Subject: Palletizing robot for flat-pack cartons

We build packing lines for furniture makers. Their people still stack heavy flat cartons by hand, and we want to offer a column SCARA palletizing robot with a suction gripper instead. We expect to sell 60 a year.

A carton weighs up to 50 kg. Its closed, flat top measures between 1,000 x 450 mm and 1,400 x 1,000 mm. The robot must stack six cartons a minute, with a quarter turn each way and about 400 mm of lifting and lowering at each end. Lines run two shifts, five days a week, and should last ten years.

Pallets stand round the robot, so it must swing through at least 300 degrees and reach 2,200 mm from its centre. Carton tops lie between 150 and 1,700 mm above the floor. Placing within 5 mm either way is good enough.

The cells exist already. Each has four M16 resin anchors on a 710 mm square, in a clear standing area of 900 x 900 mm; only supply cables may leave it at floor level. Beams pass at 3,300 mm. Our truck lifts 900 kg at the height needed. We supply 400 V three-phase through a 16 A breaker, and compressed air at 5 to 6 bar. The halls are dry, at 5 to 40 °C, with a lot of cardboard dust.

The robot works inside a fence. If the mains fail, a carton in the air must stay on the gripper.

You can count on the makers usual in our trade: foundries, moulders, fabricators, machine and sheet-metal shops, gear cutters, forges, platers and painters, and catalogue houses for drives, bearings, pneumatics and electrics.

# The design

**What the cartons ask of the machine**

I allow 30 kg for the gripper, 47 kg for the forearm with its wrist, and 94 kg for the carriage, upper arm and elbow drive. With a carton, 221 kg travels up and down. These are estimates to be weighed. Fully stretched, the arm tilts the base with about 3.3 kN m at rest, or 3.8 kN m while lifting at 1.5 m/s².

**1. Turn the whole column**

A fixed column with a shoulder joint on the carriage would stand in the arm's own way, well short of 300 degrees. I turn the column on a slewing ring instead, which gives 165 degrees to each side. The ring and its drive also stay low down, off the moving carriage.

The links are 1,130 and 1,370 mm, 2,500 mm together. At 2,200 mm the elbow is still bent by 57 degrees, clear of the straight position where it can no longer move the load in or out.

**2. Lift on chains, with part of the weight balanced**

A screw would have to hold the full 221 kg, and a counterweight would still need chains over the head. Two roller chains do both jobs.

Full balance of the loaded arm would need 221 kg. That adds mass to accelerate, and it would outweigh the empty arm. I take about 77 kg, so even the empty arm pulls its chains tight while it hangs free.

- At rest the drive holds (221 - 77) x 9.81 = 1.4 kN. On the sprocket's 97 mm radius that is about 140 N m, and 190 N m at a start.
- The worm gearbox is rated at 230 N m. The 8.6 N m motor gives 8.6 x 30 x 0.81 = 209 N m continuously.
- Each chain carries 221 x 9.81 / 2 = 1.1 kN, against 31 kN.

One turn moves the arm 610 mm, so 600 mm/s needs 1,770 rpm from a 2,000 rpm motor. The stroke is 1,850 mm.

**3. Keep the column's wall alive under the rails**

The runner blocks stand 264 mm apart in height. At rest, about 2.8 kN m over that distance puts 5.3 kN on each block, and every pass of the carriage bends the column's wall.

The column is one length of 350 mm square tube with an 8 mm wall. A 6 mm wall would save about 50 kg, but by my estimate its welds could crack after 7 million cycles, half of what ten years ask. The rail seats are 60 mm wide and reach over the tube's corners, so the outer weld lies close to the stiff side wall. Both welds are unbroken 6 mm fillets. The rail faces are milled after welding, which takes up the tube's bow and twist.

**4. Swivel: torque at full reach**

The 4.8 N m motor drives a 35:1 planetary reducer and a 17-tooth pinion on the ring's 99 teeth: 4.8 x 35 x 99/17 x 0.9 = 880 N m, with 2,500 N m at peak. The stretched, loaded robot has an estimated 730 kg m², so it gains 3.4 rad/s² and reaches 88 deg/s in 0.45 s.

The pinion runs with 0.2 mm backlash on a 247.5 mm radius, which is 2 mm at full reach. The reducer's plate swings on a dowel to set it. The controller approaches each place from one side.

The buffers at the ends of the swivel are 50 mm long and take 200 J. At 30 deg/s, the limit in the slow zone before them, the robot brings 0.5 x 730 x 0.524² = 100 J. Buffers half as long would do for 20 deg/s only.

**5. Elbow and upper arm: a box that resists twist**

The hanging forearm tilts the elbow with about 1,350 N m, or 1,560 N m while lifting at 1.5 m/s². The cycloidal reducer's own bearings take 2,150 N m, so no separate elbow bearing is needed. Its drive peaks at 1,480 N m. Moving the load sideways at 10.5 m/s², without turning the carton, asks about 1,420 N m. The reducer is rated at 784 N m, so its short-time rating must cover these peaks.

With the elbow bent, the same moment twists the upper arm. The arm is therefore a box of 5 mm steel, tapering from 340 to 240 mm, with a screwed lid over the three windows in its deck. A rib behind the open nose leads the twist into it.

**6. Wrist**

A strain wave reducer of 80:1 sits at the bottom of a well in the forearm's tip, with its motor above it. The largest carton and the gripper have about 17 kg m². The rated 118 N m turns them at 7 rad/s², which gives 200 deg/s in half a second. The gripper's conduit limits the range to 160 degrees each way.

**7. Hold the carton by what is proved to hold it**

Eight 105 mm bellows cups sit on an aluminium frame. The inner four span 875 x 395 mm, so the smallest carton covers them; the largest covers all eight. At 0.6 bar, with 80% of the lip area working, eight cups hold 3,325 N and four hold 1,663 N.

- Eight cups, 10.5 m/s² sideways, friction 0.5: 50 x (9.81 + 1.5 + 21) = 1,616 N, a factor of 2.06.
- Four cups, held to 2.5 m/s²: 50 x (9.81 + 1.5 + 5) = 816 N, a factor of 2.04.

Each cup has a vacuum switch, wired as an inner and an outer string. Without the inner string the arm doesn't lift; without the outer one it moves gently. A flow valve all but closes each uncovered cup. The air valve is open without current, so the ejector keeps holding when the mains fail, for as long as compressed air still reaches it.

**8. Lines through three turning joints and a lift**

Fourteen lines lie in a conduit that rises through the slewing ring, and twist inside it. Seven of them go on through a duct and a drag chain to the carriage, beside a grease line, and then into the upper arm. Bowed conduits bridge elbow and wrist. The slewing ring and the elbow reducer have seals against the dust, and the ejector has a filter.

**Making 60 a year**

- Base, column and arms: S235 plate and tube, laser-cut or sawn, then welded. Castings would need patterns for 60 sets. Bearing and reducer seats are machined after welding.
- Covers and duct: sheet DC01, cut and folded or rolled.
- Pinion: 42CrMo4, hobbed, induction-hardened and shrunk on.
- Counterweight: flame-cut steel, running on acetal bushes.
- Elbow housing and wrist adapter: turned aluminium. Gripper frame: sawn slotted profile.
- Bought: motors with brakes, reducers, slewing ring, rails, chains, sprockets, cups, valves and connectors.

**Assembly and service**

1. Anchor the base. Bolt the ring to the turntable, then to the base through holes in the turntable.
2. Fit the swivel drive, the column and its cover, then rails and runner blocks.
3. Lower the counterweight onto parking pins and fit the head with the lift drive.
4. Bolt on the upper arm, hang the chains and pin their ends, those at the counterweight through the column's door.
5. Fit the elbow drive, duct, drag chain, forearm and gripper. Connect the lines and set the zeros.

A base hatch reaches the ring's inner screws, a window in the cover reaches the backlash setting, and hand holes reach the forearm's plugs. Two nipples on the column grease the ring and the runner blocks.

**Check against the brief**

- 50 kg: to be tested. The cups hold it by calculation, but leakage through cardboard is open, and so are the tilt ratings of the slewing ring and, with a carton gripped off-centre, of the wrist bearing.
- Six a minute: missed with some small cartons on high tops, else to be tested, with only 0.8 s in hand on four cups, and 0.4 s at 150 degrees. Four strokes, two turns and about 0.6 s for the vacuum take 4 x 1.07 + 2 x 1.47 + 0.6 = 7.8 s. On four cups the loaded turn takes 2.85 s, which makes 9.2 s. A place at 150 degrees lies 17 degrees inside the swivel's slow zone, where 8.8 degrees of the loaded turn and 14.7 of the empty one run at a steady 30 deg/s. That costs 8.8 x (1/30 - 1/44) + 14.7 x (1/30 - 1/88) = 0.4 s, which makes 9.6 s. At 20 deg/s it would cost about 1 s, and miss the target. The lift's lower slow zone costs next to nothing, as only the last 10 mm above the lowest tops lie in it. In the upper one the last 80 mm run at 150 mm/s, so a full stroke above a top at 1,530 mm takes 1.43 s instead of 1.07. Two such strokes make 9.9 s on four cups, but 10.3 s at 150 degrees, and four make 10.6 s. The longer column named below cures that.
- Reach and swing: met, 2,500 mm and 330 degrees, though the last 32 degrees to each side are held to 30 deg/s.
- Carton tops: met; the cups' lips travel from 80 to 1,930 mm. The full 400 mm lift is missed for tops above 1,530 mm: at 1,700 mm only 230 mm remain. Column, rails and chains must grow by 250 mm, 80 of them for the slow zone. The drag chain must grow with them, and how it then runs between duct and carriage, with 6 mm and 2 mm beside it, has to be worked out.
- Height: met, 2,925 mm, or 3,175 mm once lengthened.
- Standing area and anchors: met in size, with an 800 mm plate and holes on the 710 mm square. The anchors' hold isn't shown. I need their allowed pull and shear, to check them against 3.8 kN m of tilt (more when the brakes alone stop a descending load), the swivel's 2.5 kN m and the arm's sideways inertia.
- Mass: met by estimate, 690 to 780 kg, or 720 to 810 kg with the longer column; to be weighed.
- Placing within 5 mm: the swivel's play is 2 mm; the whole arm is to be tested.
- Supply: met for power, with 5.55 kW of motors at 400 V, against 1.73 x 400 x 16 = 11 kVA from the breaker. Whether the ejector reaches 0.6 bar on 5 bar of air is to be tested.
- Ten years: to be tested. That is about 15 million cycles. For the rail seats' welds I estimate 7 to 22 million on a 6 mm wall, and so 7 x (8/6)⁶ = 39 million at the low end on the 8 mm wall. They need regular inspection. The lives of the reducers, bearings, chains and moving lines must still be worked out for 16 x 5 x 52 x 10 = 41,600 hours, and that of the runner blocks for 15 million x 4 x 0.4 m = 24,000 km. What falls short must be made larger or get a date for its replacement.
- Mains failure: missed, as the ejector holds only while air lasts. An air receiver with a check valve must feed it until a truck's forks prop the carton up, with nobody beneath it, and nobody may enter the fence under a hanging load. To size the receiver I need the ejector's use of air, the lowest pressure at which it still holds 0.6 bar, and the minutes until the truck is there. The brakes alone would ignore the gentle limits: on four cups the factor would fall to about 1.2, and to about 1 if the lift braked from a descent at the same instant. So the cabinet has a power buffer, with 1 kJ for the drives and 24 V 10 A for 2 s. It lets them finish the gentle stop, 0.8 s, before the brakes fall, and the factor is then 2.04. Stopping the rising lift takes (221 - 77) x 9.81 x 0.12 = 170 J of it, before losses, while the swivel gives energy back. This stop is to be tested.
- Dust and 5 to 40 °C: to be tested. The rails and the front runs of the lift chains lie in the open.
- Also open: the elbow reducer's short-time rating.

**Before a carton hangs from these cups**

The model that follows has neither the air receiver nor the longer column, and each of them holds up its release.

design.py (build123d, millimetres) builds the pieces and their assembly, and ends with product, the parts list, where each made piece names the folder of its shop programs. Part 1 of 5:

FILE: design.py
"""Column SCARA palletizing robot: swivel, chain lift, elbow and wrist, with a frame of eight suction cups."""

import math
from functools import cache

from build123d import *


# ---------------------------------------------------------------- axes
UPPER_ARM = 1130  # swivel axis to elbow axis
FOREARM = 1370  # elbow axis to wrist axis
ELBOW_POSE, WRIST_POSE = 60, -54
SWIVEL_RANGE, ELBOW_RANGE = 165, 145  # to each side
WRIST_RANGE = 160  # the wrist itself has no stop and does 360 to each side; the cup frame's conduit meets the forearm at 165
LIFT_DOWN, LIFT_UP = 700, 1150
SWIVEL_RATIO, LIFT_RATIO, ELBOW_RATIO, WRIST_RATIO = 35, 30, 129, 80  # of the reducers

# ---------------------------------------------------------------- shop standards
PITCH = {3: 0.5, 4: 0.7, 5: 0.8, 6: 1, 8: 1.25, 10: 1.5, 12: 1.75, 16: 2}
TAP_DRILL = {3: 2.5, 4: 3.3, 5: 4.2, 6: 5, 8: 6.8, 10: 8.5, 12: 10.2, 16: 14}
CLEAR = {3: 3.4, 4: 4.5, 5: 5.5, 6: 6.6, 8: 9, 10: 11, 12: 13.5, 16: 18}
COUNTERBORE = (18, 11)  # for M10 socket screws
FINE = 1.5  # pitch of the threads for glands and stems
FIT = 0.04  # play of spigots and shafts
LEAD_IN = 0.5
SKIM = 1  # taken off a seat after welding
DOWEL, BASE_DOWEL = (6, 16), (10, 30)  # ISO 2338, half in each piece
ZERO_PIN = 6  # a setting pin through two reamed holes gives each turning axis its zero
CLIP_STUD, CLIP_W, CLIP_T = 6, 12, 3  # pipe clips for lines and conduits
SWITCH_CONDUIT_D = 13
LUG_THREAD, SHAFT_THREAD, KEEPER_THREAD, CLIP_THREAD = 24, 24, 24, 10  # depths of blind threads
WEIGHT_THREAD, BUSH_THREAD, SERVO_THREAD, SMALL_THREAD, CROSS_THREAD = 24, 12, 20, 15, 22


def circle_of(count, d, start=0, x=0):
    """Points evenly spaced on a bolt circle."""
    return [(x + d / 2 * math.cos(a), d / 2 * math.sin(a)) for a in (math.radians(start + 360 * k / count) for k in range(count))]


def grid(xs, ys):
    return [(x, y) for x in xs for y in ys]


def both(size):
    return (-size, size)


# ---------------------------------------------------------------- base
FLOOR, FLOOR_T, FLOOR_R = 800, 20, 45
FLOOR_OPENING, TRAY_T = 710, 1.5  # a tray closes it
ANCHORS = grid(both(355), both(355))  # M16 floor anchors
SPARE_ANCHORS = grid(both(210), both(365)) + grid(both(365), both(210))
DRUM_D, DRUM_T, DRUM_H = 730, 5, 157
DRUM_ARC = 320  # the flat hatch frame closes its back
HATCH_X = DRUM_D / 2 * math.cos(math.radians(DRUM_ARC / 2))
HATCH_FRAME_W, HATCH_FRAME_T, HATCH_OPENING = 260, 6, (200, 100)  # a hand reaches the inner ring's screws as they turn past
PANEL, PANEL_T, PANEL_SCREWS = (240, 136), 3, grid((-110, 0, 110), both(59))  # shuts the hatch
PANEL_SIGNAL, PANEL_AIR, AIR_THREAD = (-40, 0), (50, 0), 14
INLET_D, INLET_FLAT, INLET_Z, BOSS_D, BOSS_T = 51, 24, 85, 72, 5  # M50 connectors sit on flat faces, and a flat keeps them from turning
TRUNK_D, TRUNK_THREAD, TRUNK_HOLE = 42, 50, 50.5  # the harness runs in a conduit between two clamping glands
TRUNK_BEARING, TRUNK_BRACKET, TRUNK_BRACKET_T = 135, (84, 105), 5  # the fixed gland's bracket stands square to the drum
TRUNK_GLAND, BASE_EARTH = (44, 42), (25, 92)  # on it: in from the drum, up from the floor plate
BASE_GUSSET_T = 20
BASE_GUSSET = [(0, 0), (114, 0), (114, 28), (60, 40), (42, 105), (0, 117)]
SEAT_D, SEAT_BORE, SEAT_T, SEAT_FACE = 744, 400, 20, 520  # its rim runs 6 inside the skirt, which keeps fingers from the pinion
SEAT_WINDOW, SEAT_WINDOWS = (130, 90), (308, 8, 22.5)  # size; radius, count and first bearing
SEAT_DRAINS = circle_of(4, 616, 45)
SEAT_Z = FLOOR_T + DRUM_H
STOP_R, STOP_LUG, STOP_HOLE_Z = 355, (30, 30, 44), 26  # a lug is wide, long in the way of the blow, and high
STOP_BUFFER, SWIVEL_BUFFER = (25, 20, 8, 12), (40, 50, 8, 12)  # diameter, height, thread, stud
TABLE_STOP_R = 351  # the turntable's lug stands further in, which keeps the ends of its long buffers off the skirt
TRAP_D, TRAP_REACH, TRAP_GAP = 12, 21, 3  # the switches that tell the safety controller of a slow zone
SWIVEL_SLOW, CAM_R, CAM_T, CAM_ARC = 133, 331, 10, 41  # from that angle on, a cam covers a switch until past the buffer's stroke
TRAP_ANGLE = 3  # they stand at the front, where the pinion never passes
TRAPS = [(CAM_R * math.cos(a), CAM_R * math.sin(a)) for a in both(math.radians(TRAP_ANGLE))]
TRAP_CLIP_R, TRAP_CLIP_BEARINGS = 335, (135, 90, 45)  # their conduit hangs under the seat's spokes
SWIVEL_ZERO = (300, 0)

# ---------------------------------------------------------------- swivel: four-point slewing ring of size 414
MODULE, RING_TEETH, PINION_TEETH = 5, 99, 17
BACKLASH = 0.2  # 2 at full reach; the controller comes to each place from one side, and so repeats within 0.5
RING_RACE, RING_GAP, RING_BORE, RING_H, RING_STEP = 414, 1.5, 342, 56, 11.5
RING_PILOT, RING_PLAY = 2, 0.2  # seat and turntable each centre their ring on a spigot so high, and so much smaller than its bore
OUTER_BOLTS, INNER_BOLTS = circle_of(20, 455, 9), circle_of(24, 368, 7.5)
RING_Z = SEAT_Z + SEAT_T - RING_PILOT
PINION_X = -MODULE * (RING_TEETH + PINION_TEETH) / 2
PINION_FACE, PINION_H, PINION_HUB = 44, 72, 60
PLANET_SHAFT, PINION_BORE = 40.01, 39.97  # the reducer's 40 k6 in a bore ground to 40 P6: 0.023 to 0.055 tight
PINION_RECESS, PINION_WASHER_D = (50, 10), 49  # a sunk washer draws the pinion against the shaft's collar
PINION_SCREW, PLANET_THREAD = (16, 40, 33.6), 36  # ISO 10642: thread, length, head; in the shaft's DIN 332 centre hole
PINION_KEY = (12, 23.3)  # DIN 6885 keyway: width, and its floor from the axis
WASHER_D, WASHER_T = 42, 5
TABLE_D, TABLE_T, TABLE_REACH, TABLE_STOP_ARM = 500, 19, 370, 60  # ground from plate 20
TABLE_OPENING, TABLE_BRIDGE, TABLE_FORK = 320, 84, 162
TABLE_ACCESS = 26  # for a socket wrench on the outer ring's screws
TABLE_Z = RING_Z + RING_H - RING_PILOT
TABLE_TOP = TABLE_Z + TABLE_T
CAM_H = TABLE_Z - SEAT_Z - TRAP_REACH - TRAP_GAP
PLANET_D, PLANET_H, PLANET_PILOT, PLANET_PILOT_H = 155, 175, 120, 15  # planetary reducer of frame 155
PLANET_BOLTS = circle_of(4, 140, 45)
MOUNT_X, MOUNT_W, MOUNT_PIVOT = (-62, 78), 230, (0, 98)  # the reducer's plate swings on a dowel to set the backlash
MOUNT_SCREWS, MOUNT_HOLE = grid(both(45), both(98)), 12
FOOT, FOOT_T, FOOT_R, FOOT_OPENING, FOOT_ARM = 420, 20, 25, 320, 20  # its arms carry the cover
FOOT_SCREWS = grid(both(197), both(80)) + grid(both(80), both(197)) + grid(both(185), both(185))
FOOT_DOWELS = grid([0], both(195))
COVER_D, COVER_T, COVER_GAP = 760, 2, 5
COVER_NOTCH = (21, 72)  # the cover is lowered over the column in one piece, and two notches pass the rail seats
COVER_SCREW_OUT, COVER_SCREW_ASIDE, CORNER_SCREW = 332, 128, (269, 242)  # one screw off each wall of the column, and one off two of its corners
COVER_SCREWS = [(side * x, side * y) for side in both(1) for x, y in ((COVER_SCREW_OUT, COVER_SCREW_ASIDE), (-COVER_SCREW_ASIDE, COVER_SCREW_OUT), CORNER_SCREW)]
SKIRT_T, SKIRT_H = 2, 85

# ---------------------------------------------------------------- servo motors: IEC flanges of frame 130 and 90
SERVO, SERVO_CORNERS, SERVO_PILOT, SERVO_SHAFT, SERVO_FLANGE = 130, 168, 110, 22, 12
SERVO_BOLTS = circle_of(4, 145, 45)
SERVO_L, LIFT_SERVO_L = 148, 166
SERVO_RECESS, SMALL_RECESS = 6, 4  # for their pilots
SMALL_SERVO, SMALL_CORNERS, SMALL_PILOT, SMALL_SHAFT, SMALL_FLANGE, SMALL_L = 90, 116, 80, 19, 8, 122
SMALL_BOLTS = circle_of(4, 100, 45)
SMALL_BOX_W, SMALL_BOX_X, SMALL_BOX_Z, SMALL_BOX_R = 56, -84, (40, 155), 24  # one housing holds its encoder on top and its terminals on the side

# ---------------------------------------------------------------- column
COLUMN, COLUMN_R, COLUMN_H = 350, 30, 2412  # a length of square tube
COLUMN_T, COLUMN_CAP_T = 8, 3  # its wall, and the plate that shuts it behind the head
HEAD_T, HEAD_STEP, HEAD_STEP_R = 20, 30, 4  # from there forward its top is stepped down, so that the head plate lies flush in it
COLUMN_Z = TABLE_TOP + FOOT_T - SKIM
HEAD_Z = COLUMN_Z + COLUMN_H - HEAD_T
RAIL_Y, RAIL_W, RAIL_H, RAIL_L, RAIL_Z = 120, 28, 26, 2370, 308  # profile rail of size 30
RAIL_HOLES = [32 + 80 * k for k in range(30)]
RAIL_SEAT_W, RAIL_SEAT_T, RAIL_SHOULDER = 60, 14, 5  # milled from bar 20, which takes up the tube's bow and twist
RAIL_SEAT_Y = 130  # a seat reaches out over the tube's corner, next to the side wall; its outer weld fills the flare, and both are unbroken fillets of 6
RAIL_SEAT_Z = RAIL_Z + (RAIL_HOLES[0] + RAIL_HOLES[-1]) / 2  # centred on the screws, so that one seat is the other turned end for end
RAIL_SEAT_L = 2 * (RAIL_Z + RAIL_L - RAIL_SEAT_Z)
RAIL_INSET = RAIL_SEAT_Y - RAIL_Y
RAIL_SEAT_HOLES = grid([RAIL_Z + z - RAIL_SEAT_Z for z in RAIL_HOLES], [RAIL_INSET])
RAIL_X = COLUMN / 2 + RAIL_SEAT_T
BLOCK_H, BLOCK_W, BLOCK_L = 42, 90, 98
BLOCK_HOLES, BLOCK_PORT = grid(both(36), both(26)), 33.5  # its grease port lies so far above the rail's seat
LUG_L, LUG_T, LUG_H, LUG_X = 150, 25, 70, 10
LUG_SCREWS = (-60, -15)
EYE_X, EYE_DROP, EYE_D = 25, 46, 16
FEED_D = 40
DUCT_FEED, BACK_FEED, TOP_FEED = (-77, 355), (-110, 390), (-112, 2632)  # across the wall, height
SWITCH_D, SWITCH_X, SWITCH_BEFORE = 18, -82, 80  # tripped from so far before each end of the stroke
SWITCH_FEED, SWITCH_FEED_D, SWITCH_CLIPS = (-60, 390), 20, grid([-35], range(500, 2401, 380))  # their cables, on the far wall
COLUMN_EARTH, NIPPLES, NIPPLE_D = (-125, 335), grid((90, 120), [340]), 10  # on the back wall
DOOR_Z, DOOR_OPENING, DOOR_R, DOOR, DOOR_T = 1810, (200, 440), 10, (240, 480), 2  # in the back wall, for the counterweight's chain pins
DOOR_SCREWS = grid(both(110), range(-220, 221, 110))
LIFT_CONDUIT_D, LIFT_CLIPS = 20, grid([135], (520, 1500, 2120))  # the lift motor's conduit inside the back wall

# ---------------------------------------------------------------- head and lift
PAD_FRONT, PAD_GAP, PAD_CORNERS = 209, 80, (5, 25)  # a pad under the gearbox and one under the bearing, with the chains between them
BRIDGE_X, BRIDGE_PLAY = (-70, 6), 1  # a bridge inside the column joins the pads
HEAD_CLAMPS = grid([150], both(130))  # hold the plate down on the mill
SHAFT_X, WORM_FOOT, WORM_CENTRES, WORM_Y, WORM_HUB, WORM_FLANGE = 123, 86, 75, -109, 120, 112  # worm gearbox of size 075
SHAFT_Z = HEAD_Z + HEAD_T + WORM_FOOT
WORM_FEET = grid(both(60), both(45))
PILLOW_Y, PILLOW_H, PILLOW_L, PILLOW_W, PILLOW_BOLTS, PILLOW_RING = 130, 43, 165, 48, both(60.5), 38  # pillow block UCP206
PILLOW_FOOT, PILLOW_WASHER = 17, (13, 30, 6)  # DIN 7349 washers bridge its slots
RISER_W, RISER_H = 50, WORM_FOOT - PILLOW_H
WORM_BORE, SPROCKET_BORE, SHAFT_D, COLLAR_D, SPACER_D, SPACER_BORE = 28, 35, 30, 45, 42, 31
WORM_KEY, SPROCKET_KEY = (8, 7, 4, 90), (10, 8, 5, 56)  # DIN 6885 A: width, height, depth in the shaft, length
CHAIN_P, ROLLER_D, CHAIN_INNER, CHAIN_PLATE, CHAIN_PLATE_T, CHAIN_PIN = 19.05, 11.9, 12.6, 18, 2.4, 6  # roller chain ISO 606 12A-1 (ANSI 60)
CHAIN_W = CHAIN_INNER + 4 * CHAIN_PLATE_T
SPROCKET_TEETH, SPROCKET_D, SPROCKET_T, SPROCKET_L, SPROCKET_HUB = 32, 205, 11.9, 32, 100  # stock sprocket 60B32, with its hub on one side
SPROCKET_R = CHAIN_P / 2 / math.sin(math.pi / SPROCKET_TEETH)
ROLLER_SEAT, ROLLER_FLANK, TOOTH_RELIEF = ROLLER_D / 2 + 0.2, 24, (1.5, 6)  # the relief: on each side, and down from the tip
CHAIN_Y = SPROCKET_L / 2  # the first sprocket's hub spaces the chains
SPROCKET_START = round(-CHAIN_Y - SPROCKET_T / 2)
SPROCKET_END = SPROCKET_START + 2 * SPROCKET_L
KEEPER_R, KEEPER_W, KEEPER_FOOT, KEEPER_RISE = 108.5, 50, (-160, -124), 102  # keeps slack chains in the teeth; x and height from the shaft
KEEPER_SCREWS = grid([sum(KEEPER_FOOT) / 2], both(13))
FRONT_LINKS, REAR_LINKS = 66, 45
SHAFT_START = WORM_Y - WORM_HUB / 2 + 1
SHAFT_END = PILLOW_Y + PILLOW_RING / 2 - 1
SPACER_L = PILLOW_Y - PILLOW_RING / 2 - SPROCKET_END
TONGUE_W, TONGUE_TIP = CHAIN_INNER + 2 * CHAIN_PLATE_T - 0.6, 9  # on each anchor a tongue stands in for a chain's inner link, and ends so far above its pin
ANCHOR_T, ANCHOR_W, ANCHOR_TOE, ANCHOR_FLARE_R = 20, 94, 4, 50  # the carriage's anchor flares from its tongues down to the plate's edge
ANCHOR_LAP = (72, 50)  # there it is welded to the plate's back

# ---------------------------------------------------------------- counterweight
WEIGHT_L, WEIGHT_W, WEIGHT_H, WEIGHT_R = 180, 280, 200, 10
FORK_W, FORK_BASE, FORK_CHEEK, FORK_FRONT, FORK_PIN_Z = 74, 14, 12, 38, 31  # its anchor
FORK_H, FORK_SCREWS = FORK_PIN_Z + TONGUE_TIP, grid([(FORK_CHEEK + FORK_FRONT) / 2], both(18))
WEIGHT_X = round(SHAFT_X - SPROCKET_R, 1)
WEIGHT_TOP = SHAFT_Z - REAR_LINKS * CHAIN_P - FORK_PIN_Z
WEIGHT_Z = WEIGHT_TOP - WEIGHT_H
WEIGHT_BUFFERS = [(55, 70), (-55, -70)]
GUIDES, GUIDE_D, GUIDE_T, GUIDE_SOCKET, GUIDE_PLAY = grid([0], both(110)), 25, 2.5, 12, 0.2
GUIDE_PAD = 4  # a rubber pad of 5, squeezed under each tube, takes up the scatter of the sawn lengths
PARKING_PIN = 8  # the weight rests on a pin through each tube while its chains are fitted
BUSH_SEAT, BUSH_L, BUSH_FLANGE, BUSH_FLANGE_T, BUSH_SCREWS = 32, 20, 54, 5, grid(both(21), [0])
BUSH_D, BUSH_BORE, BUSH_CHAMFER = BUSH_SEAT - 0.1, GUIDE_D + 0.4, 1  # free on the tube

# ---------------------------------------------------------------- duct and drag chain
DUCT_X, DUCT_W, DUCT_D, DUCT_T, DUCT_FLANGE, DUCT_Z, DUCT_H = -77, 80, 106, 2, 20, 305, 1305
DUCT_SCREWS = grid(both(DUCT_W / 2 + 12), [45 + 240 * k for k in range(5)])
DUCT_BUNDLE, DUCT_CLIPS = 24, grid([DUCT_X], (520, 970, 1420))  # hold the lines that rise in it to the column
HOOD_L, HOOD_H, HOOD_Z = 165, 155, 1585
HOOD_SCREWS = grid(both(22), [HOOD_Z + 12])
DRAG_P, DRAG_W, DRAG_H, DRAG_LINKS, DRAG_BEND = 80, 96, 50, 17, 45
DRAG_R = DRAG_P / 2 / math.sin(math.radians(DRAG_BEND / 2))
DRAG_X, DRAG_Y, DRAG_FIXED_Z, DRAG_MOVING_Z = -6, -231, 1540, 1300
DRAG_PAD = 8  # of the end brackets, under screws and combs
COMB_W, COMB_BASE, COMB_H, COMB_SCREWS, COMB_TIE = 78, 3, 7, both(33), 29  # at each end every line is tied to a tooth of a comb
FIXED_COMB_Z, MOVING_COMB_Z = 30, 21  # their screws, above the end pins
DRAG_FIXED_SCREWS, DRAG_MOVING_SCREWS = grid(COMB_SCREWS, [8, FIXED_COMB_Z]), grid(both(28), [110, 140])
SADDLE_D, SADDLE_T = 60, 2  # a tube on the duct's edge carries the lines over to the comb
SADDLE_X = DUCT_X + DUCT_W / 2 + DRAG_PAD + COMB_H - SADDLE_D / 2
SADDLE_Z = DUCT_Z + DUCT_H + math.sqrt((SADDLE_D / 2) ** 2 - (DUCT_X + DUCT_W / 2 - DUCT_T - SADDLE_X) ** 2)

# ---------------------------------------------------------------- lines and their diameters
TRUNK_RING = {"elbow motor": 9, "elbow encoder": 6, "wrist motor": 7, "wrist encoder": 6, "swivel motor": 9, "air": 8, "lift motor": 9, "lift encoder": 6, "supply": 7, "swivel encoder": 6}
TRUNK_CORE = {"lower switch": 5, "arm earth": 4, "upper switch": 5, "column earth": 4}
TRUNK_RING_D, TRUNK_CORE_D = 35, 14
LINES = TRUNK_RING | TRUNK_CORE | {"grease": 4}
ARM_LINES, LANE_GAP = ("elbow encoder", "wrist motor", "elbow motor", "air", "supply", "wrist encoder", "arm earth", "grease"), 2  # side by side in the drag chain

# ---------------------------------------------------------------- carriage and upper arm
CARRIAGE, CARRIAGE_T, CARRIAGE_Z, EAR = 400, 25, 1285, (82, 100)
BLOCK_Z = (-139, 125)  # the lower screws stand clear of the arm's root weld
CARRIAGE_WINDOW, CARRIAGE_CLIP_Z = (260, 100), 50
CONDUIT_D = 34
CARRIAGE_X = RAIL_X + BLOCK_H - SKIM
BLOCKS = grid(both(RAIL_Y), BLOCK_Z)
GREASER_Z, GREASER_SCREWS, GREASE_HOLE = 165, both(30), (98, 20)
TOP_STOPS = grid(both(59), [(CARRIAGE - STOP_LUG[1]) / 2])  # on the back, between chains and runner blocks
ARM_W, ARM_ROOT, ARM_H, ARM_T, ARM_Z = 240, 340, 158, 5, 1197
ARM_L = UPPER_ARM - CARRIAGE_X - CARRIAGE_T
ARM_IN = ARM_W - 2 * ARM_T
ARM_TAPER = math.degrees(math.atan((ARM_ROOT - ARM_W) / 2 / ARM_L))
ARM_RIBS, ARM_RIB_WINDOW = (-620, -290), (130, 90)
ARM_FEED, ARM_EARTH = (-795, -30), (-560, 70)
DECK_END, DECK_WINDOWS, DECK_WINDOW_R = 100, [(-755, 160, 220), (-465, 270, 180), (-195, 130, 150)], 55
LID_T = 2
LID_EDGE = 18
LID_SCREWS = [(x, round(side * (ARM_W / 2 - LID_EDGE - x * math.tan(math.radians(ARM_TAPER))), 1)) for x, side in grid(range(-800, 0, 160), both(1))]
LID_CONDUIT, LID_GROMMET, GROMMET_HOLE = (-162, -35), (-165, 35), 28
GUSSET_T, GUSSET_L, GUSSET_H, GUSSET_FLAT, GUSSET_TIP, GUSSET_Y = 8, 670, 112, 60, 12, 111
GUSSET_KNEE, GUSSET_BLEND = (520, 22), 600  # its thin tail lets the folded forearm pass under it
GUSSET_HOLES = [(36 + 94 * k, -drop, d) for k, (drop, d) in enumerate([(54, 44), (46, 40), (39, 34), (31, 26), (23, 18)])]
BOARD, BOARD_T, BOARD_X, STANDOFF_H = (100, 70), 1.6, -465, 10
BOARD_HOLES = grid(both(44), both(29))

# ---------------------------------------------------------------- elbow: cycloidal reducer of size 80N
ELBOW_SEAT_T, CYCLO_D, CYCLO_FLANGE, CYCLO_PILOT, CYCLO_H, CYCLO_OUT = 20, 189, 16, 160, 43, 140
CYCLO_BOLTS, CYCLO_OUT_BOLTS, HOUSING_BOLTS = circle_of(16, 175, 11.25), circle_of(8, 108), circle_of(4, 144)
CYCLO_LAND, CYCLO_DOWEL, HUB_DOWEL, ELBOW_ZERO = 194, (87.5, 0), circle_of(1, 108, 22.5)[0], (0, 105)
ELBOW_DRAINS = grid([-98], both(90))  # of the open nose
HOUSING_H, HOUSING_FOOT, HOUSING_NECK, HOUSING_HEAD, HOUSING_BORE, HOUSING_SPIGOT = 155, 12, 120, 48, 90, (110, 4)
HOUSING_CONE = (15, 9)  # below and above the head's underside
COUPLING_Z = 103
ELBOW_GAP, HUB_RECESS = 30, 3
ELBOW_SEAT_X = -135  # where the seat meets the arm's floor
SEAT_RIB_X, SEAT_RIB_WINDOW = -120, (90, 65)  # a rib between seat and deck shuts the arm's box behind the open nose
SEAT_RIB_H = ARM_H - ARM_T - ELBOW_SEAT_T + SKIM
SEAT_RIB_Z = ARM_H - ARM_T - SEAT_RIB_H / 2
ELBOW_STOP = ELBOW_RANGE + 1  # here a cam on the hub meets a buffer on a lug under the seat; the links are clear to 150
ELBOW_LUG, ELBOW_LUG_X, ELBOW_LUG_HOLE = (25, 30, 26), -112, 14
ELBOW_CAM, ELBOW_CAM_T = (100, 128), 25  # inner and outer radius
ELBOW_TRAPS = circle_of(4, 220, 135)[:2]  # the cam covers one of these switches from 120 degrees on

# ---------------------------------------------------------------- forearm and wrist
FORE_H, FORE_T, FORE_ROOT, FORE_TIP = 115, 4, 170, 156
FORE_Z = ARM_Z - ELBOW_GAP - FORE_H
FORE_TAPER = math.degrees(math.atan((FORE_ROOT - FORE_TIP) / 2 / FOREARM))
HUB_D, HUB_T, HUB_DISC_T, HUB_BORE = 240, 5, 20, 60
HUB_FLOOR_Z, HUB_FLOOR_T, HUB_OPENING, HUB_COVER_D, HUB_COVER_SCREWS = 6, 5, 150, 190, circle_of(6, 172)
HUB_VENTS = circle_of(4, 170, 45)  # under the reducer's flange
FORE_RIB_X, FORE_RIB_WINDOW = 680, (90, 60)
GLAND_D, GLAND_HOLE, BEACON_STEM = 32, 32.5, 20
FORE_CONDUIT_X, VALVE_X, BEACON_X, TOOL_CONDUIT_X = 305, 1040, 1135, 1235
VALVE_H, VALVE_SCREWS, VALVE_FEED_X = 21, [(-13.5, -8), (13.5, 8)], 940
FORE_EARTH = (885, 0)
HAND_HOLES, HAND_HOLE, HAND_COVER, HAND_SCREWS = grid((FORE_CONDUIT_X, 1200), [0]), (130, 90), (170, 130), grid(both(75), both(55))  # under the glands
WRIST_SEAT_T, WAVE_D, WAVE_FLANGE, WAVE_PILOT, WAVE_OUT = 15, 138, 22, 113, 80  # strain wave gear of size 32
WAVE_BOLTS, WAVE_OUT_BOLTS = circle_of(8, 125, 22.5), circle_of(8, 55, 22.5)
WAVE_LAND, TOOL_DOWEL, WRIST_ZERO = 140, (34, 0), (62.5, 0)
ADAPTER_H, ADAPTER_FLANGE, ADAPTER_BOSS, ADAPTER_BORE, ADAPTER_RECESS = 45, 15, 112, 50, (90, 4)

# ---------------------------------------------------------------- cup frame
TOOL_GAP, TOOL_PLATE, TOOL_T, TOOL_RECESS, TOOL_BORE = 8, (400, 330), 10, 2, 30
PROFILE_W, PROFILE_H, SLOT, SLOT_LIP, SLOT_DEPTH = 40, 80, 8.2, 3, 12  # slotted profile 40 x 80, slot 8
FRAME_W, FRAME_L, CAP_T, FRAME_COUNTERBORE = 690, 1160, 4, 14
CROSS_Y = (-560, -145, 145, 560)
FRAME_RAIL_X = (FRAME_W - PROFILE_W) / 2
CORES = both(PROFILE_H / 4)
BEARER_X = 170
MEMBER_SCREWS, BEARER_SCREWS = grid((-BEARER_X, 0, BEARER_X), CROSS_Y[1:3]), grid(both(BEARER_X), [0])
TOOL_SCREWS = MEMBER_SCREWS + BEARER_SCREWS
BAR_W, BAR_T, CUP_X = 40, 10, 385
BAR_SCREWS = (-FRAME_RAIL_X, -140, 140, FRAME_RAIL_X)
STEM_D, STEM_TRAVEL, SLEEVE_COLLAR, SPRING_L, HOLDER_H, CUP_D, CUP_H = 16, 40, 8, 90, 26, 105, 40
SPRING_WIRE, SPRING_D = 1.4, 15
BRACKET_W, BRACKET_T, BRACKET_L, BRACKET_H, BRACKET_HOLE_X = 70, 5, 64, 62, 36
BRACKET_SCREWS = both(20)
MANIFOLD_Y, EJECTOR_Y, MANIFOLD_SCREWS, EJECTOR_SCREWS, VACUUM_T = -330, 260, both(92), both(40), 20
CUP_TUBE, TUBE_SEATS, TUBE_REACH = 6, (-19, -11, 11, 19), 14  # holders in the profiles' slots carry the cups' tubes
MEMBER_HOLDERS, NEAR_HOLDERS, FAR_HOLDERS = (200, 0, -200), (-205, 50, 270, 470), (-85, 50, 270, 470)

UP, DOWN = (Align.CENTER, Align.CENTER, Align.MIN), (Align.CENTER, Align.CENTER, Align.MAX)


# ================================================================ features
def at_height(points, z):
    return [(x, y, z) for x, y in points]


def half_section(*points):
    """A sketch of (radius, z) points, to be revolved about Z."""
    with BuildSketch(Plane.XZ) as sketch:
        with BuildLine():
            Polyline(*points, close=True)
        make_face()
    return sketch.sketch


def tap_drill_depth(d, depth):
    return depth + 2 * PITCH[d]


def blind_thread(d, depth):
    """A tapped hole at each current location, ending in the drill's point."""
    r, deep = TAP_DRILL[d] / 2, tap_drill_depth(d, depth)
    with BuildPart(mode=Mode.PRIVATE) as tool:
        revolve(half_section((0, 0), (d / 2, 0), (d / 2, -depth), (r, -depth), (r, -deep), (0, -deep - r * math.tan(math.radians(20)))), Axis.Z)
    add(tool.part, mode=Mode.SUBTRACT)


def pocket(d, depth):
    """A round pocket with a lead-in at each current location."""
    with BuildPart(mode=Mode.PRIVATE) as tool:
        revolve(half_section((0, 0), (d / 2 + LEAD_IN, 0), (d / 2, -LEAD_IN), (d / 2, -depth), (0, -depth)), Axis.Z)
    add(tool.part, mode=Mode.SUBTRACT)


def below(points, z):
    """Locations that look up from a piece's underside."""
    return [Location((x, y, z), (180, 0, 0)) for x, y in points]


def polar(r, degrees):
    return (r * math.cos(math.radians(degrees)), r * math.sin(math.radians(degrees)))


def packed(names, bore):
    """Lines side by side round the inside of a bore: the radius and bearing of each."""
    sizes = [LINES[name] for name in names]
    return {name: ((bore - d) / 2, 360 * (sum(sizes[:k]) + (d - sizes[0]) / 2) / sum(sizes)) for k, (name, d) in enumerate(zip(names, sizes))}


def abreast(names):
    """Lines side by side in a row: how far each lies from its middle."""
    widths = [LINES[name] + LANE_GAP for name in names]
    return {name: sum(widths[:k]) + (widths[k] - sum(widths)) / 2 for k, name in enumerate(names)}


TRUNK_LAY = packed(TRUNK_RING, TRUNK_RING_D) | packed(TRUNK_CORE, TRUNK_CORE_D)
ARM_LAY, LANES = packed(ARM_LINES, DUCT_BUNDLE), abreast(ARM_LINES)


def gear_outline(teeth):
    """Involute teeth of 20 degrees, one of them on +X."""
    pitch_r = MODULE * teeth / 2
    base_r, tip_r, root_r = pitch_r * math.cos(math.radians(20)), pitch_r + MODULE, pitch_r - 1.25 * MODULE

    def half_angle(r):
        roll = math.acos(base_r / r)
        return math.degrees((math.pi * MODULE - BACKLASH) / 4 / pitch_r + math.tan(math.radians(20)) - math.radians(20) - math.tan(roll) + roll)

    foot_r = max(base_r, root_r)
    fillet_r = 0.48 * MODULE if foot_r > root_r else 0
    root_angle = half_angle(foot_r) + math.degrees(fillet_r / root_r)
    radii = [foot_r + (tip_r - foot_r) * k / 4 for k in range(5)]
    with BuildLine() as tooth:
        for side in both(1):
            flank = [polar(r, side * half_angle(r)) for r in radii]
            if foot_r > root_r:
                Line(polar(root_r + fillet_r, side * half_angle(foot_r)), flank[0])
                RadiusArc(polar(root_r + fillet_r, side * half_angle(foot_r)), polar(root_r, side * root_angle), side * fillet_r)
                ThreePointArc(*flank[:3])
                ThreePointArc(*flank[2:])
            else:
                ThreePointArc(*flank[::2])
        RadiusArc(polar(tip_r, half_angle(tip_r)), polar(tip_r, -half_angle(tip_r)), tip_r)
        RadiusArc(polar(root_r, 360 / teeth - root_angle), polar(root_r, root_angle), root_r)
    with BuildSketch() as sketch:
        make_face([edge.rotate(Axis.Z, 360 * k / teeth) for k in range(teeth) for edge in tooth.edges()])
    return sketch.sketch


def connector_hole():
    with BuildSketch() as sketch:
        Circle(INLET_D / 2)
        with Locations((0, INLET_FLAT + 0.3)):
            Rectangle(INLET_D, INLET_D, align=(Align.CENTER, Align.MIN), mode=Mode.SUBTRACT)
    return sketch.sketch


def screwed_cover(size, thickness, screws):
    with BuildPart() as part:
        with BuildSketch():
            RectangleRounded(*size, 10)
            with Locations(*screws):
                Circle(CLEAR[5] / 2, mode=Mode.SUBTRACT)
        extrude(amount=thickness)
    return part.part


def clipped_square(side, corners):
    with BuildSketch() as sketch:
        Rectangle(side, side)
        Circle(corners / 2, mode=Mode.INTERSECT)
    return sketch.sketch


def keyed_bore(d, key_w, key_to):
    """A bore with its keyway on +X."""
    with BuildSketch() as sketch:
        Circle(d / 2)
        Rectangle(key_to, key_w, align=(Align.MIN, Align.CENTER))
    return sketch.sketch


# ================================================================ base
def make_floor_plate():
    with BuildPart() as part:
        with BuildSketch():
            RectangleRounded(FLOOR, FLOOR, FLOOR_R)
            Circle(FLOOR_OPENING / 2, mode=Mode.SUBTRACT)
        extrude(amount=FLOOR_T)
        with Locations(*ANCHORS, *SPARE_ANCHORS):
            Hole(CLEAR[16] / 2)
    return part.part


def make_harness_tray():
    with BuildPart() as part:
        Cylinder(FLOOR_OPENING / 2, TRAY_T, align=UP)
    return part.part


def make_harness_bracket():
    with BuildPart() as part:
        with BuildSketch() as sketch:
            Rectangle(*TRUNK_BRACKET, align=(Align.MIN, Align.MIN))
            fillet(sketch.vertices().sort_by_distance(TRUNK_BRACKET)[0], 20)
            with Locations(TRUNK_GLAND):
                Circle(TRUNK_HOLE / 2, mode=Mode.SUBTRACT)
        extrude(amount=TRUNK_BRACKET_T)
        with Locations(BASE_EARTH):
            Hole(5 / 2)
    return part.part


def make_drum():
    outer, inner = DRUM_D / 2, DRUM_D / 2 - DRUM_T
    with BuildPart() as part:
        revolve(Rot(0, 0, -DRUM_ARC / 2) * half_section((inner, 0), (outer, 0), (outer, DRUM_H), (inner, DRUM_H)), Axis.Z, DRUM_ARC)
        with BuildSketch(Plane.XZ), Locations((0, INLET_Z - FLOOR_T)):
            Circle(INLET_D / 2)
        extrude(amount=DRUM_D, mode=Mode.SUBTRACT)
    return part.part


def make_connector_boss():
    with BuildPart() as part:
        with BuildSketch():
            Circle(BOSS_D / 2)
            add(connector_hole(), mode=Mode.SUBTRACT)
        extrude(amount=BOSS_T)
    return part.part


def make_hatch_frame():
    with BuildPart() as part:
        with BuildSketch():
            Rectangle(HATCH_FRAME_W, DRUM_H)
            RectangleRounded(*HATCH_OPENING, 20, mode=Mode.SUBTRACT)
        extrude(amount=HATCH_FRAME_T)
        with Locations(*PANEL_SCREWS):
            Hole(5 / 2)
    return part.part


def make_connector_panel():
    with BuildPart() as part:
        add(screwed_cover(PANEL, PANEL_T, PANEL_SCREWS))
        extrude(Pos(*PANEL_SIGNAL) * connector_hole(), PANEL_T, mode=Mode.SUBTRACT)
        with Locations(PANEL_AIR):
            Hole(AIR_THREAD / 2)
    return part.part


def make_base_gusset():
    with BuildPart() as part:
        with BuildSketch():
            with BuildLine():
                FilletPolyline(*BASE_GUSSET[1:], radius=(18, 30, 35))
                Polyline(BASE_GUSSET[-1], *BASE_GUSSET[:2])
            make_face()
        extrude(amount=BASE_GUSSET_T)
    return part.part


SEAT_SPIGOT = RING_RACE + RING_GAP - RING_PLAY
TRAP_CLIPS = [polar(TRAP_CLIP_R, bearing) for bearing in TRAP_CLIP_BEARINGS]


def make_bearing_seat():
    with BuildPart() as part:
        with BuildSketch():
            Circle(SEAT_D / 2)
            Circle(SEAT_BORE / 2, mode=Mode.SUBTRACT)
            with PolarLocations(*SEAT_WINDOWS):
                SlotOverall(*SEAT_WINDOW, rotation=90, mode=Mode.SUBTRACT)
        extrude(amount=SEAT_T)
        with BuildSketch(Plane.XY.offset(SEAT_T)):
            Circle(SEAT_FACE / 2)
            Circle(SEAT_SPIGOT / 2, mode=Mode.SUBTRACT)
        extrude(amount=-RING_PILOT, mode=Mode.SUBTRACT)
        for d, points in ((12, OUTER_BOLTS), (CLEAR[8], SEAT_DRAINS), (TRAP_D, TRAPS), (CLIP_STUD, TRAP_CLIPS), (ZERO_PIN, [SWIVEL_ZERO])):
            with Locations(*points):
                Hole(d / 2)
    return part.part


def make_stop_lug():
    """Welded on: two end the swivel at 166 degrees to each side, and two end the lift 24 above its stroke."""
    with BuildPart() as part:
        Box(*STOP_LUG, align=UP)
        with Locations(Plane.XZ), Locations((0, STOP_HOLE_Z)):
            Hole(STOP_BUFFER[2] / 2)
    return part.part


# ================================================================ turntable and column
TABLE_SPIGOT = RING_BORE - RING_PLAY
TABLE_THREADS = FOOT_SCREWS + [(PINION_X + x, y) for x, y in MOUNT_SCREWS]
TABLE_DOWELS = FOOT_DOWELS + [(PINION_X + MOUNT_PIVOT[0], MOUNT_PIVOT[1])]


def make_turntable():
    with BuildPart() as part:
        with BuildSketch():
            Circle(TABLE_D / 2)
            RectangleRounded(FOOT, FOOT, FOOT_R)
            Rectangle(-PINION_X - MOUNT_X[0], MOUNT_W, align=(Align.MAX, Align.CENTER))
            Rectangle(TABLE_REACH, TABLE_STOP_ARM, align=(Align.MIN, Align.CENTER))
            with Locations((PINION_X - TABLE_FORK / 2, 0)):
                SlotCenterToCenter(TABLE_FORK, TABLE_FORK, mode=Mode.SUBTRACT)
            Circle(TABLE_OPENING / 2, mode=Mode.SUBTRACT)
            Rectangle(TABLE_BRIDGE, TABLE_OPENING)
            Circle(TRUNK_HOLE / 2, mode=Mode.SUBTRACT)
            with Locations(*OUTER_BOLTS):
                Circle(TABLE_ACCESS / 2, mode=Mode.SUBTRACT)
        extrude(amount=TABLE_T)
        with BuildSketch():
            Circle(RING_RACE / 2)
            Circle(TABLE_SPIGOT / 2, mode=Mode.SUBTRACT)
        extrude(amount=RING_PILOT, mode=Mode.SUBTRACT)
        with Locations((WEIGHT_X, 0, TABLE_T)), Locations(*GUIDES):
            pocket(GUIDE_D + GUIDE_PLAY, GUIDE_SOCKET)
        for d, points in ((12, INNER_BOLTS), (10, TABLE_THREADS), (BASE_DOWEL[0], TABLE_DOWELS), (ZERO_PIN, [SWIVEL_ZERO])):
            with Locations(*points):
                Hole(d / 2)
    return part.part


def make_swivel_cam():
    """Welded on edge under the turntable's tail, one on each side of the pinion."""
    inner, outer = CAM_R - CAM_T / 2, CAM_R + CAM_T / 2
    with BuildPart() as part:
        revolve(half_section((inner, 0), (outer, 0), (outer, CAM_H), (inner, CAM_H)), Axis.Z, CAM_ARC)
    return part.part


def mount_outline(gap=0):
    """The reducer's plate about the pinion's axis; with a gap, its window in the cover."""
    with BuildSketch() as sketch:
        with Locations((sum(MOUNT_X) / 2, 0)):
            RectangleRounded(MOUNT_X[1] - MOUNT_X[0] + 2 * gap, MOUNT_W + 2 * gap, 10 + gap)
        Circle(PLANET_D / 2 + gap)
    return sketch.sketch


def make_reducer_plate():
    with BuildPart() as part:
        extrude(mount_outline(), TABLE_T)
        with Locations((0, 0, TABLE_T)):
            pocket(PLANET_PILOT, TABLE_T)
            with Locations(*MOUNT_SCREWS):
                CounterBoreHole(MOUNT_HOLE / 2, COUNTERBORE[0] / 2, COUNTERBORE[1])
        with Locations(*PLANET_BOLTS):
            Hole(CLEAR[10] / 2)
        with Locations(MOUNT_PIVOT):
            Hole(BASE_DOWEL[0] / 2)
    return part.part


FOOT_FACE = FOOT + 30  # faced so wide, clear of the turntable's rim
FOOT_REACH = COVER_SCREW_OUT + FOOT_ARM / 2


def make_column_foot():
    with BuildPart() as part:
        with BuildSketch():
            RectangleRounded(FOOT, FOOT, FOOT_R)
            with PolarLocations(0, 4), Locations((0, COVER_SCREW_ASIDE)):
                RectangleRounded(FOOT_REACH, FOOT_ARM, 5, align=(Align.MIN, Align.CENTER))
            RectangleRounded(2 * math.hypot(*CORNER_SCREW) + FOOT_ARM, FOOT_ARM, 5, rotation=math.degrees(math.atan2(CORNER_SCREW[1], CORNER_SCREW[0])))
            RectangleRounded(FOOT_OPENING, FOOT_OPENING, FOOT_R, mode=Mode.SUBTRACT)
        extrude(amount=FOOT_T)
        Box(2 * FOOT_REACH, FOOT_FACE, SKIM, align=UP, mode=Mode.SUBTRACT)
        with Locations(*at_height(FOOT_SCREWS, FOOT_T)):
            CounterBoreHole(CLEAR[10] / 2, COUNTERBORE[0] / 2, COUNTERBORE[1])
        with Locations(*FOOT_DOWELS):
            Hole(BASE_DOWEL[0] / 2)
        with Locations(*COVER_SCREWS):
            Hole(5 / 2)
    return part.part


def make_pinion():
    with BuildPart() as part:
        extrude(gear_outline(PINION_TEETH), PINION_FACE)
        Cylinder(PINION_HUB / 2, PINION_H, align=UP)
        with Locations((0, 0, PINION_H)):
            pocket(PINION_BORE, PINION_H)
        with Locations(*below([(0, 0)], 0)):
            pocket(*PINION_RECESS)
        extrude(keyed_bore(PINION_BORE, *PINION_KEY), PINION_H, mode=Mode.SUBTRACT)
    return part.part


def make_pinion_washer():
    d, _, head = PINION_SCREW
    with BuildPart() as part:
        Cylinder(PINION_WASHER_D / 2, PINION_RECESS[1], align=UP)
        with Locations((0, 0, PINION_RECESS[1])):
            CounterSinkHole(CLEAR[d] / 2, head / 2, counter_sink_angle=90)
    return part.part


def make_end_washer():
    with BuildPart() as part:
        Cylinder(WASHER_D / 2, WASHER_T, align=UP)
        chamfer(part.edges().filter_by(GeomType.CIRCLE).sort_by(Axis.Z)[-1], 1)
        Hole(CLEAR[10] / 2)
    return part.part

def make_cover_top():
    with BuildPart() as part:
        with BuildSketch():
            Circle(COVER_D / 2)
            RectangleRounded(COLUMN + 2 * COVER_GAP, COLUMN + 2 * COVER_GAP, COLUMN_R + COVER_GAP, mode=Mode.SUBTRACT)
            with Locations(*grid([COLUMN / 2], both(RAIL_SEAT_Y))):
                RectangleRounded(2 * COVER_NOTCH[0], COVER_NOTCH[1], 2, mode=Mode.SUBTRACT)
            with Locations((PINION_X, 0)):
                add(mount_outline(COVER_GAP), mode=Mode.SUBTRACT)
            with Locations(*COVER_SCREWS):
                Circle(CLEAR[5] / 2, mode=Mode.SUBTRACT)
        extrude(amount=COVER_T)
    return part.part


def make_cover_skirt():
    """Its welded seam lies on +X."""
    with BuildPart() as part:
        Cylinder(COVER_D / 2, SKIRT_H, align=UP)
        Hole(COVER_D / 2 - SKIRT_T)
    return part.part


SWITCH_HEIGHTS = (round(WEIGHT_Z - LIFT_UP + SWITCH_BEFORE), round(WEIGHT_TOP + LIFT_DOWN - SWITCH_BEFORE))  # the counterweight covers them up to its stops


def column_wall(turn):
    """The outside of the near (0), front (90), far (180) or back (270) wall: x across, y up from the floor."""
    return Rot(0, 0, turn) * Location(Plane.XZ.offset(COLUMN / 2))


COLUMN_BORE = (COLUMN - 2 * COLUMN_T, COLUMN - 2 * COLUMN_T, COLUMN_R - COLUMN_T)


def make_column_cap():
    with BuildPart() as part:
        with BuildSketch():
            RectangleRounded(*COLUMN_BORE)
            split(bisect_by=Plane.YZ.offset(BRIDGE_X[0] - BRIDGE_PLAY), keep=Keep.BOTTOM)
        extrude(amount=COLUMN_CAP_T)
    return part.part


def make_column():
    foot = Pos(0, 0, -COLUMN_Z)
    with BuildPart() as part:
        with BuildSketch():
            RectangleRounded(COLUMN, COLUMN, COLUMN_R)
            RectangleRounded(*COLUMN_BORE, mode=Mode.SUBTRACT)
        extrude(amount=COLUMN_H)
        with BuildSketch(Plane.XZ), Locations((HEAD_STEP, COLUMN_H - HEAD_T)):
            RectangleRounded(COLUMN, 2 * HEAD_T, HEAD_STEP_R, align=(Align.MIN, Align.MIN))
        extrude(amount=COLUMN, both=True, mode=Mode.SUBTRACT)
        for turn, d, points in (
            (0, FEED_D, [DUCT_FEED, TOP_FEED]),
            (0, CLEAR[EYE_D], [(EYE_X, HEAD_Z - EYE_DROP)]),
            (0, 5, [(DUCT_X + x, DUCT_Z + z) for x, z in DUCT_SCREWS]),
            (0, CLIP_STUD, DUCT_CLIPS),
            (180, CLEAR[EYE_D], [(-EYE_X, HEAD_Z - EYE_DROP)]),
            (180, SWITCH_D, grid([SWITCH_X], SWITCH_HEIGHTS)),
            (180, SWITCH_FEED_D, [SWITCH_FEED]),
            (180, CLIP_STUD, SWITCH_CLIPS),
            (270, FEED_D, [BACK_FEED]),
            (270, 5, [COLUMN_EARTH] + [(x, DOOR_Z + z) for x, z in DOOR_SCREWS]),
            (270, NIPPLE_D, NIPPLES),
            (270, CLIP_STUD, LIFT_CLIPS),
        ):
            with Locations(foot * column_wall(turn)), Locations(*points):
                Hole(d / 2, 2 * COLUMN_T)
        with BuildSketch(Plane(foot * column_wall(270))), Locations((0, DOOR_Z)):
            RectangleRounded(*DOOR_OPENING, DOOR_R)
        extrude(amount=-COLUMN_T, mode=Mode.SUBTRACT)
    return part.part


def make_column_door():
    return screwed_cover(DOOR, DOOR_T, DOOR_SCREWS)


def make_rail_seat():
    with BuildPart() as part:
        Box(RAIL_SEAT_L, RAIL_SEAT_W, RAIL_SEAT_T + RAIL_SHOULDER, align=UP)
        with Locations((0, RAIL_INSET + RAIL_W / 2, RAIL_SEAT_T)):  # leaves a datum shoulder beside the rail
            Box(RAIL_SEAT_L, RAIL_SEAT_W, RAIL_SHOULDER, align=(Align.CENTER, Align.MAX, Align.MIN), mode=Mode.SUBTRACT)
        with Locations(*RAIL_SEAT_HOLES):
            Hole(8 / 2)
    return part.part


def make_head_lug():
    with BuildPart() as part:
        Box(LUG_L, LUG_T, LUG_H, align=DOWN)
        with Locations(*grid(LUG_SCREWS, [0])):
            blind_thread(12, LUG_THREAD)
        with Locations(Plane.XZ), Locations((EYE_X - LUG_X, -EYE_DROP)):
            Hole(EYE_D / 2)
    return part.part


LUG_Y = COLUMN / 2 - COLUMN_T - LUG_T / 2
HEAD_SCREWS = grid([LUG_X + x for x in LUG_SCREWS], both(LUG_Y))


def make_head_plate():
    pad_back = HEAD_STEP + HEAD_STEP_R
    with BuildPart() as part:
        with BuildSketch() as sketch:
            with Locations((pad_back, 0)):
                Rectangle(PAD_FRONT - pad_back, COLUMN, align=(Align.MIN, Align.CENTER))
            for y, radius in zip(both(COLUMN / 2), PAD_CORNERS):
                fillet(sketch.vertices().sort_by_distance((PAD_FRONT, y))[0], radius)
            with Locations((BRIDGE_X[0], 0)):
                Rectangle(pad_back - BRIDGE_X[0], COLUMN_BORE[1] - 2 * BRIDGE_PLAY, align=(Align.MIN, Align.CENTER))
            with Locations((BRIDGE_X[1], 0)):
                RectangleRounded(COLUMN, PAD_GAP, 10, align=(Align.MIN, Align.CENTER), mode=Mode.SUBTRACT)
        extrude(amount=HEAD_T)
        with Locations(*HEAD_SCREWS):
            Hole(CLEAR[12] / 2)
        with Locations(*below([(SHAFT_X + x, WORM_Y + y) for x, y in WORM_FEET], 0)):
            CounterBoreHole(CLEAR[10] / 2, COUNTERBORE[0] / 2, COUNTERBORE[1])
        with Locations((SHAFT_X, PILLOW_Y)), Locations(*grid(PILLOW_BOLTS, [0])):
            Hole(12 / 2)
        with Locations(*below([(WEIGHT_X, y) for _, y in GUIDES], 0)):
            pocket(GUIDE_D + GUIDE_PLAY, GUIDE_SOCKET)
        with Locations(*HEAD_CLAMPS):
            Hole(CLEAR[6] / 2)
        with Locations((SHAFT_X, 0)), Locations(*KEEPER_SCREWS):
            Hole(CLEAR[8] / 2)
    return part.part


def make_bearing_riser():
    with BuildPart() as part:
        Box(PILLOW_L, RISER_W, RISER_H, align=UP)
        with Locations(*grid(PILLOW_BOLTS, [0])):
            Hole(CLEAR[12] / 2)
    return part.part


SHAFT_KEYS = ((WORM_Y, WORM_BORE, WORM_KEY), (SPROCKET_START + SPROCKET_L, SPROCKET_BORE, SPROCKET_KEY))  # middle, seat, key
SHAFT_SHOULDER, SHAFT_STEP = WORM_Y + WORM_HUB / 2, SPROCKET_END - 1


def make_lift_shaft():
    small, seat, end = ((d - FIT / 2) / 2 for d in (WORM_BORE, SPROCKET_BORE, SHAFT_D))
    with BuildPart() as part:
        revolve(half_section((0, SHAFT_START), (small - 1, SHAFT_START), (small, SHAFT_START + 1), (small, SHAFT_SHOULDER), (COLLAR_D / 2, SHAFT_SHOULDER), (COLLAR_D / 2, SPROCKET_START),
                             (seat, SPROCKET_START), (seat, SHAFT_STEP - 1), (seat - 1, SHAFT_STEP), (end, SHAFT_STEP), (end, SHAFT_END - 1), (end - 1, SHAFT_END), (0, SHAFT_END)), Axis.Z)
        with Locations((0, 0, SHAFT_END), *below([(0, 0)], SHAFT_START)):
            blind_thread(10, SHAFT_THREAD)
        for middle, d, (width, height, deep, length) in SHAFT_KEYS:
            with BuildSketch(Plane.YZ.offset(d / 2 - deep)), Locations((0, middle)):
                SlotOverall(length, width, rotation=90)
            extrude(amount=height, mode=Mode.SUBTRACT)
    return part.part


def make_shaft_spacer():
    with BuildPart() as part:
        Cylinder(SPACER_D / 2, SPACER_L, align=UP)
        Hole(SPACER_BORE / 2)
    return part.part


def make_chain_keeper():
    """Its profile stands about the lift shaft, with +Y up."""
    back, front = KEEPER_FOOT
    with BuildPart() as part:
        with BuildSketch():
            Polygon((back, -WORM_FOOT), (front, -WORM_FOOT), (-KEEPER_R, -40), (-KEEPER_R, 0), (-60, 0), (-60, KEEPER_RISE), (-110, KEEPER_RISE), (back, 40), align=None)
            Circle(KEEPER_R, mode=Mode.SUBTRACT)
        extrude(amount=KEEPER_W / 2, both=True)
        with Locations(*[Location((x, -WORM_FOOT, y), (90, 0, 0)) for x, y in KEEPER_SCREWS]):
            blind_thread(8, KEEPER_THREAD)
    return part.part


ANCHOR_X, ANCHOR_Z = SHAFT_X + SPROCKET_R, SHAFT_Z - FRONT_LINKS * CHAIN_P  # the chains' front pins
ANCHOR_PIN = (round(ANCHOR_Z - CARRIAGE_Z - CARRIAGE / 2, 1), round(ANCHOR_X - CARRIAGE_X + ANCHOR_T, 1))  # above the carriage's edge, and from the anchor's back
TONGUES = CHAIN_Y + TONGUE_W / 2  # their outer sides


def make_chain_anchor():
    """Each chain has a tongue and a pin of its own; the carriage's upper edge lies on y = 0."""
    (lap_w, lap_h), pin = ANCHOR_LAP, ANCHOR_PIN[0]
    toe, neck, top = (ANCHOR_W / 2, ANCHOR_TOE), (TONGUES, pin - TONGUE_TIP), pin + TONGUE_TIP
    with BuildPart() as part:
        with BuildSketch() as sketch:
            with BuildLine():
                Polyline(neck, (TONGUES, top), (0, top), (0, -lap_h), (lap_w / 2, -lap_h), (lap_w / 2, 0), (ANCHOR_W / 2, 0), toe)
                RadiusArc(toe, neck, ANCHOR_FLARE_R)
            make_face()
            mirror(about=Plane.YZ)
            with Locations((0, top)):
                SlotOverall(2 * top, 2 * CHAIN_Y - TONGUE_W, rotation=90, mode=Mode.SUBTRACT)
            fillet(sketch.vertices().group_by(Axis.Y)[-1], 3)
        extrude(amount=ANCHOR_T)
        with Locations(Plane.YZ), Locations(ANCHOR_PIN):
            Hole(CHAIN_PIN / 2)
    return part.part


# ================================================================ counterweight
BUSH_THREADS = [(x + dx, y + dy) for x, y in GUIDES for dx, dy in BUSH_SCREWS]


def make_weight_block():
    with BuildPart() as part:
        with BuildSketch():
            RectangleRounded(WEIGHT_L, WEIGHT_W, WEIGHT_R)
        extrude(amount=WEIGHT_H)
        with Locations(*GUIDES):
            Hole(BUSH_SEAT / 2)
        with Locations(*at_height(FORK_SCREWS + WEIGHT_BUFFERS, WEIGHT_H)):
            blind_thread(10, WEIGHT_THREAD)
        with Locations(*at_height(BUSH_THREADS, WEIGHT_H)):
            blind_thread(5, BUSH_THREAD)
        with Locations(*below(BUSH_THREADS, 0)):
            blind_thread(5, BUSH_THREAD)
    return part.part


def make_weight_anchor():
    """Each chain has a tongue, a pin and a screw of its own; the origin lies under the pins."""
    with BuildPart() as part:
        with Locations((-FORK_CHEEK, 0)):
            Box(FORK_CHEEK + FORK_FRONT, FORK_W, FORK_BASE, align=(Align.MIN, Align.CENTER, Align.MIN))
        with Locations(*grid([0], both(CHAIN_Y))):
            Box(2 * FORK_CHEEK, TONGUE_W, FORK_H, align=UP)
        with Locations(*FORK_SCREWS):
            Hole(CLEAR[10] / 2)
        with Locations(Plane.XZ), Locations((0, FORK_PIN_Z)):
            Hole(CHAIN_PIN / 2)
    return part.part


def make_guide_bush():
    inner, outer, rim, top, c = BUSH_BORE / 2, BUSH_D / 2, BUSH_FLANGE / 2, BUSH_L + BUSH_FLANGE_T, BUSH_CHAMFER
    with BuildPart() as part:
        revolve(half_section((inner, top - c), (inner + c, top), (rim, top), (rim, BUSH_L), (outer, BUSH_L), (outer, c), (outer - c, 0), (inner + c, 0), (inner, c)), Axis.Z)
        with Locations(*BUSH_SCREWS):
            Hole(CLEAR[5] / 2)
    return part.part


GUIDE_Z = TABLE_TOP - GUIDE_SOCKET + GUIDE_PAD
GUIDE_L, PARKING_HOLE = HEAD_Z + GUIDE_SOCKET - GUIDE_Z, round(WEIGHT_Z - BUSH_FLANGE_T - PARKING_PIN / 2 - GUIDE_Z, 1)


def make_guide_tube():
    with BuildPart() as part:
        Cylinder(GUIDE_D / 2, GUIDE_L, align=UP)
        Hole(GUIDE_D / 2 - GUIDE_T)
        with Locations(Plane.YZ), Locations((0, PARKING_HOLE)):
            Hole(PARKING_PIN / 2)
    return part.part


# ================================================================ duct
DUCT_SIDE, DUCT_FOOT, DUCT_SEAM = (DUCT_W - DUCT_T) / 2, DUCT_W / 2 + DUCT_FLANGE, 86  # too deep a hat for the brake, so its back is welded on


def duct_section(*points):
    with BuildSketch(Plane.XZ) as sketch:
        with BuildLine():
            FilletPolyline(*points, radius=1.5 * DUCT_T)
        trace(line_width=DUCT_T)
    return sketch.sketch


def make_duct():
    """With its back, a hat section that stands on the column's wall at z = 0 and runs along y."""
    low, high = DUCT_T / 2, DUCT_D - DUCT_T / 2
    with BuildPart() as part:
        extrude(duct_section((-DUCT_SIDE, DUCT_SEAM), (-DUCT_SIDE, high), (DUCT_SIDE, high), (DUCT_SIDE, low), (DUCT_FOOT, low)), DUCT_H, dir=(0, 1, 0))
        with Locations(*DUCT_SCREWS):
            Hole(CLEAR[5] / 2)
        with Locations(*[(x, z - DUCT_Z, DUCT_D) for x, z in HOOD_SCREWS]):
            Hole(CLEAR[4] / 2, 2 * DUCT_T)
        with Locations(Plane.YZ.offset(DUCT_W / 2)), Locations(*[(DRAG_FIXED_Z + z - DUCT_Z, -DRAG_Y - COLUMN / 2 + y) for y, z in DRAG_FIXED_SCREWS]):
            Hole(CLEAR[5] / 2, 2 * DUCT_T)
    return part.part


def make_duct_back():
    with BuildPart() as part:
        extrude(duct_section((-DUCT_FOOT, DUCT_T / 2), (-DUCT_SIDE, DUCT_T / 2), (-DUCT_SIDE, DUCT_SEAM)), DUCT_H, dir=(0, 1, 0))
        with Locations(*DUCT_SCREWS):
            Hole(CLEAR[5] / 2)
    return part.part


def make_duct_saddle():
    with BuildPart() as part:
        Cylinder(SADDLE_D / 2, DRAG_W)
        Hole(SADDLE_D / 2 - SADDLE_T)
    return part.part


HOOD_BACK = -DUCT_W / 2 - DUCT_T - 0.5
HOOD_D = DUCT_D + DUCT_T - 5
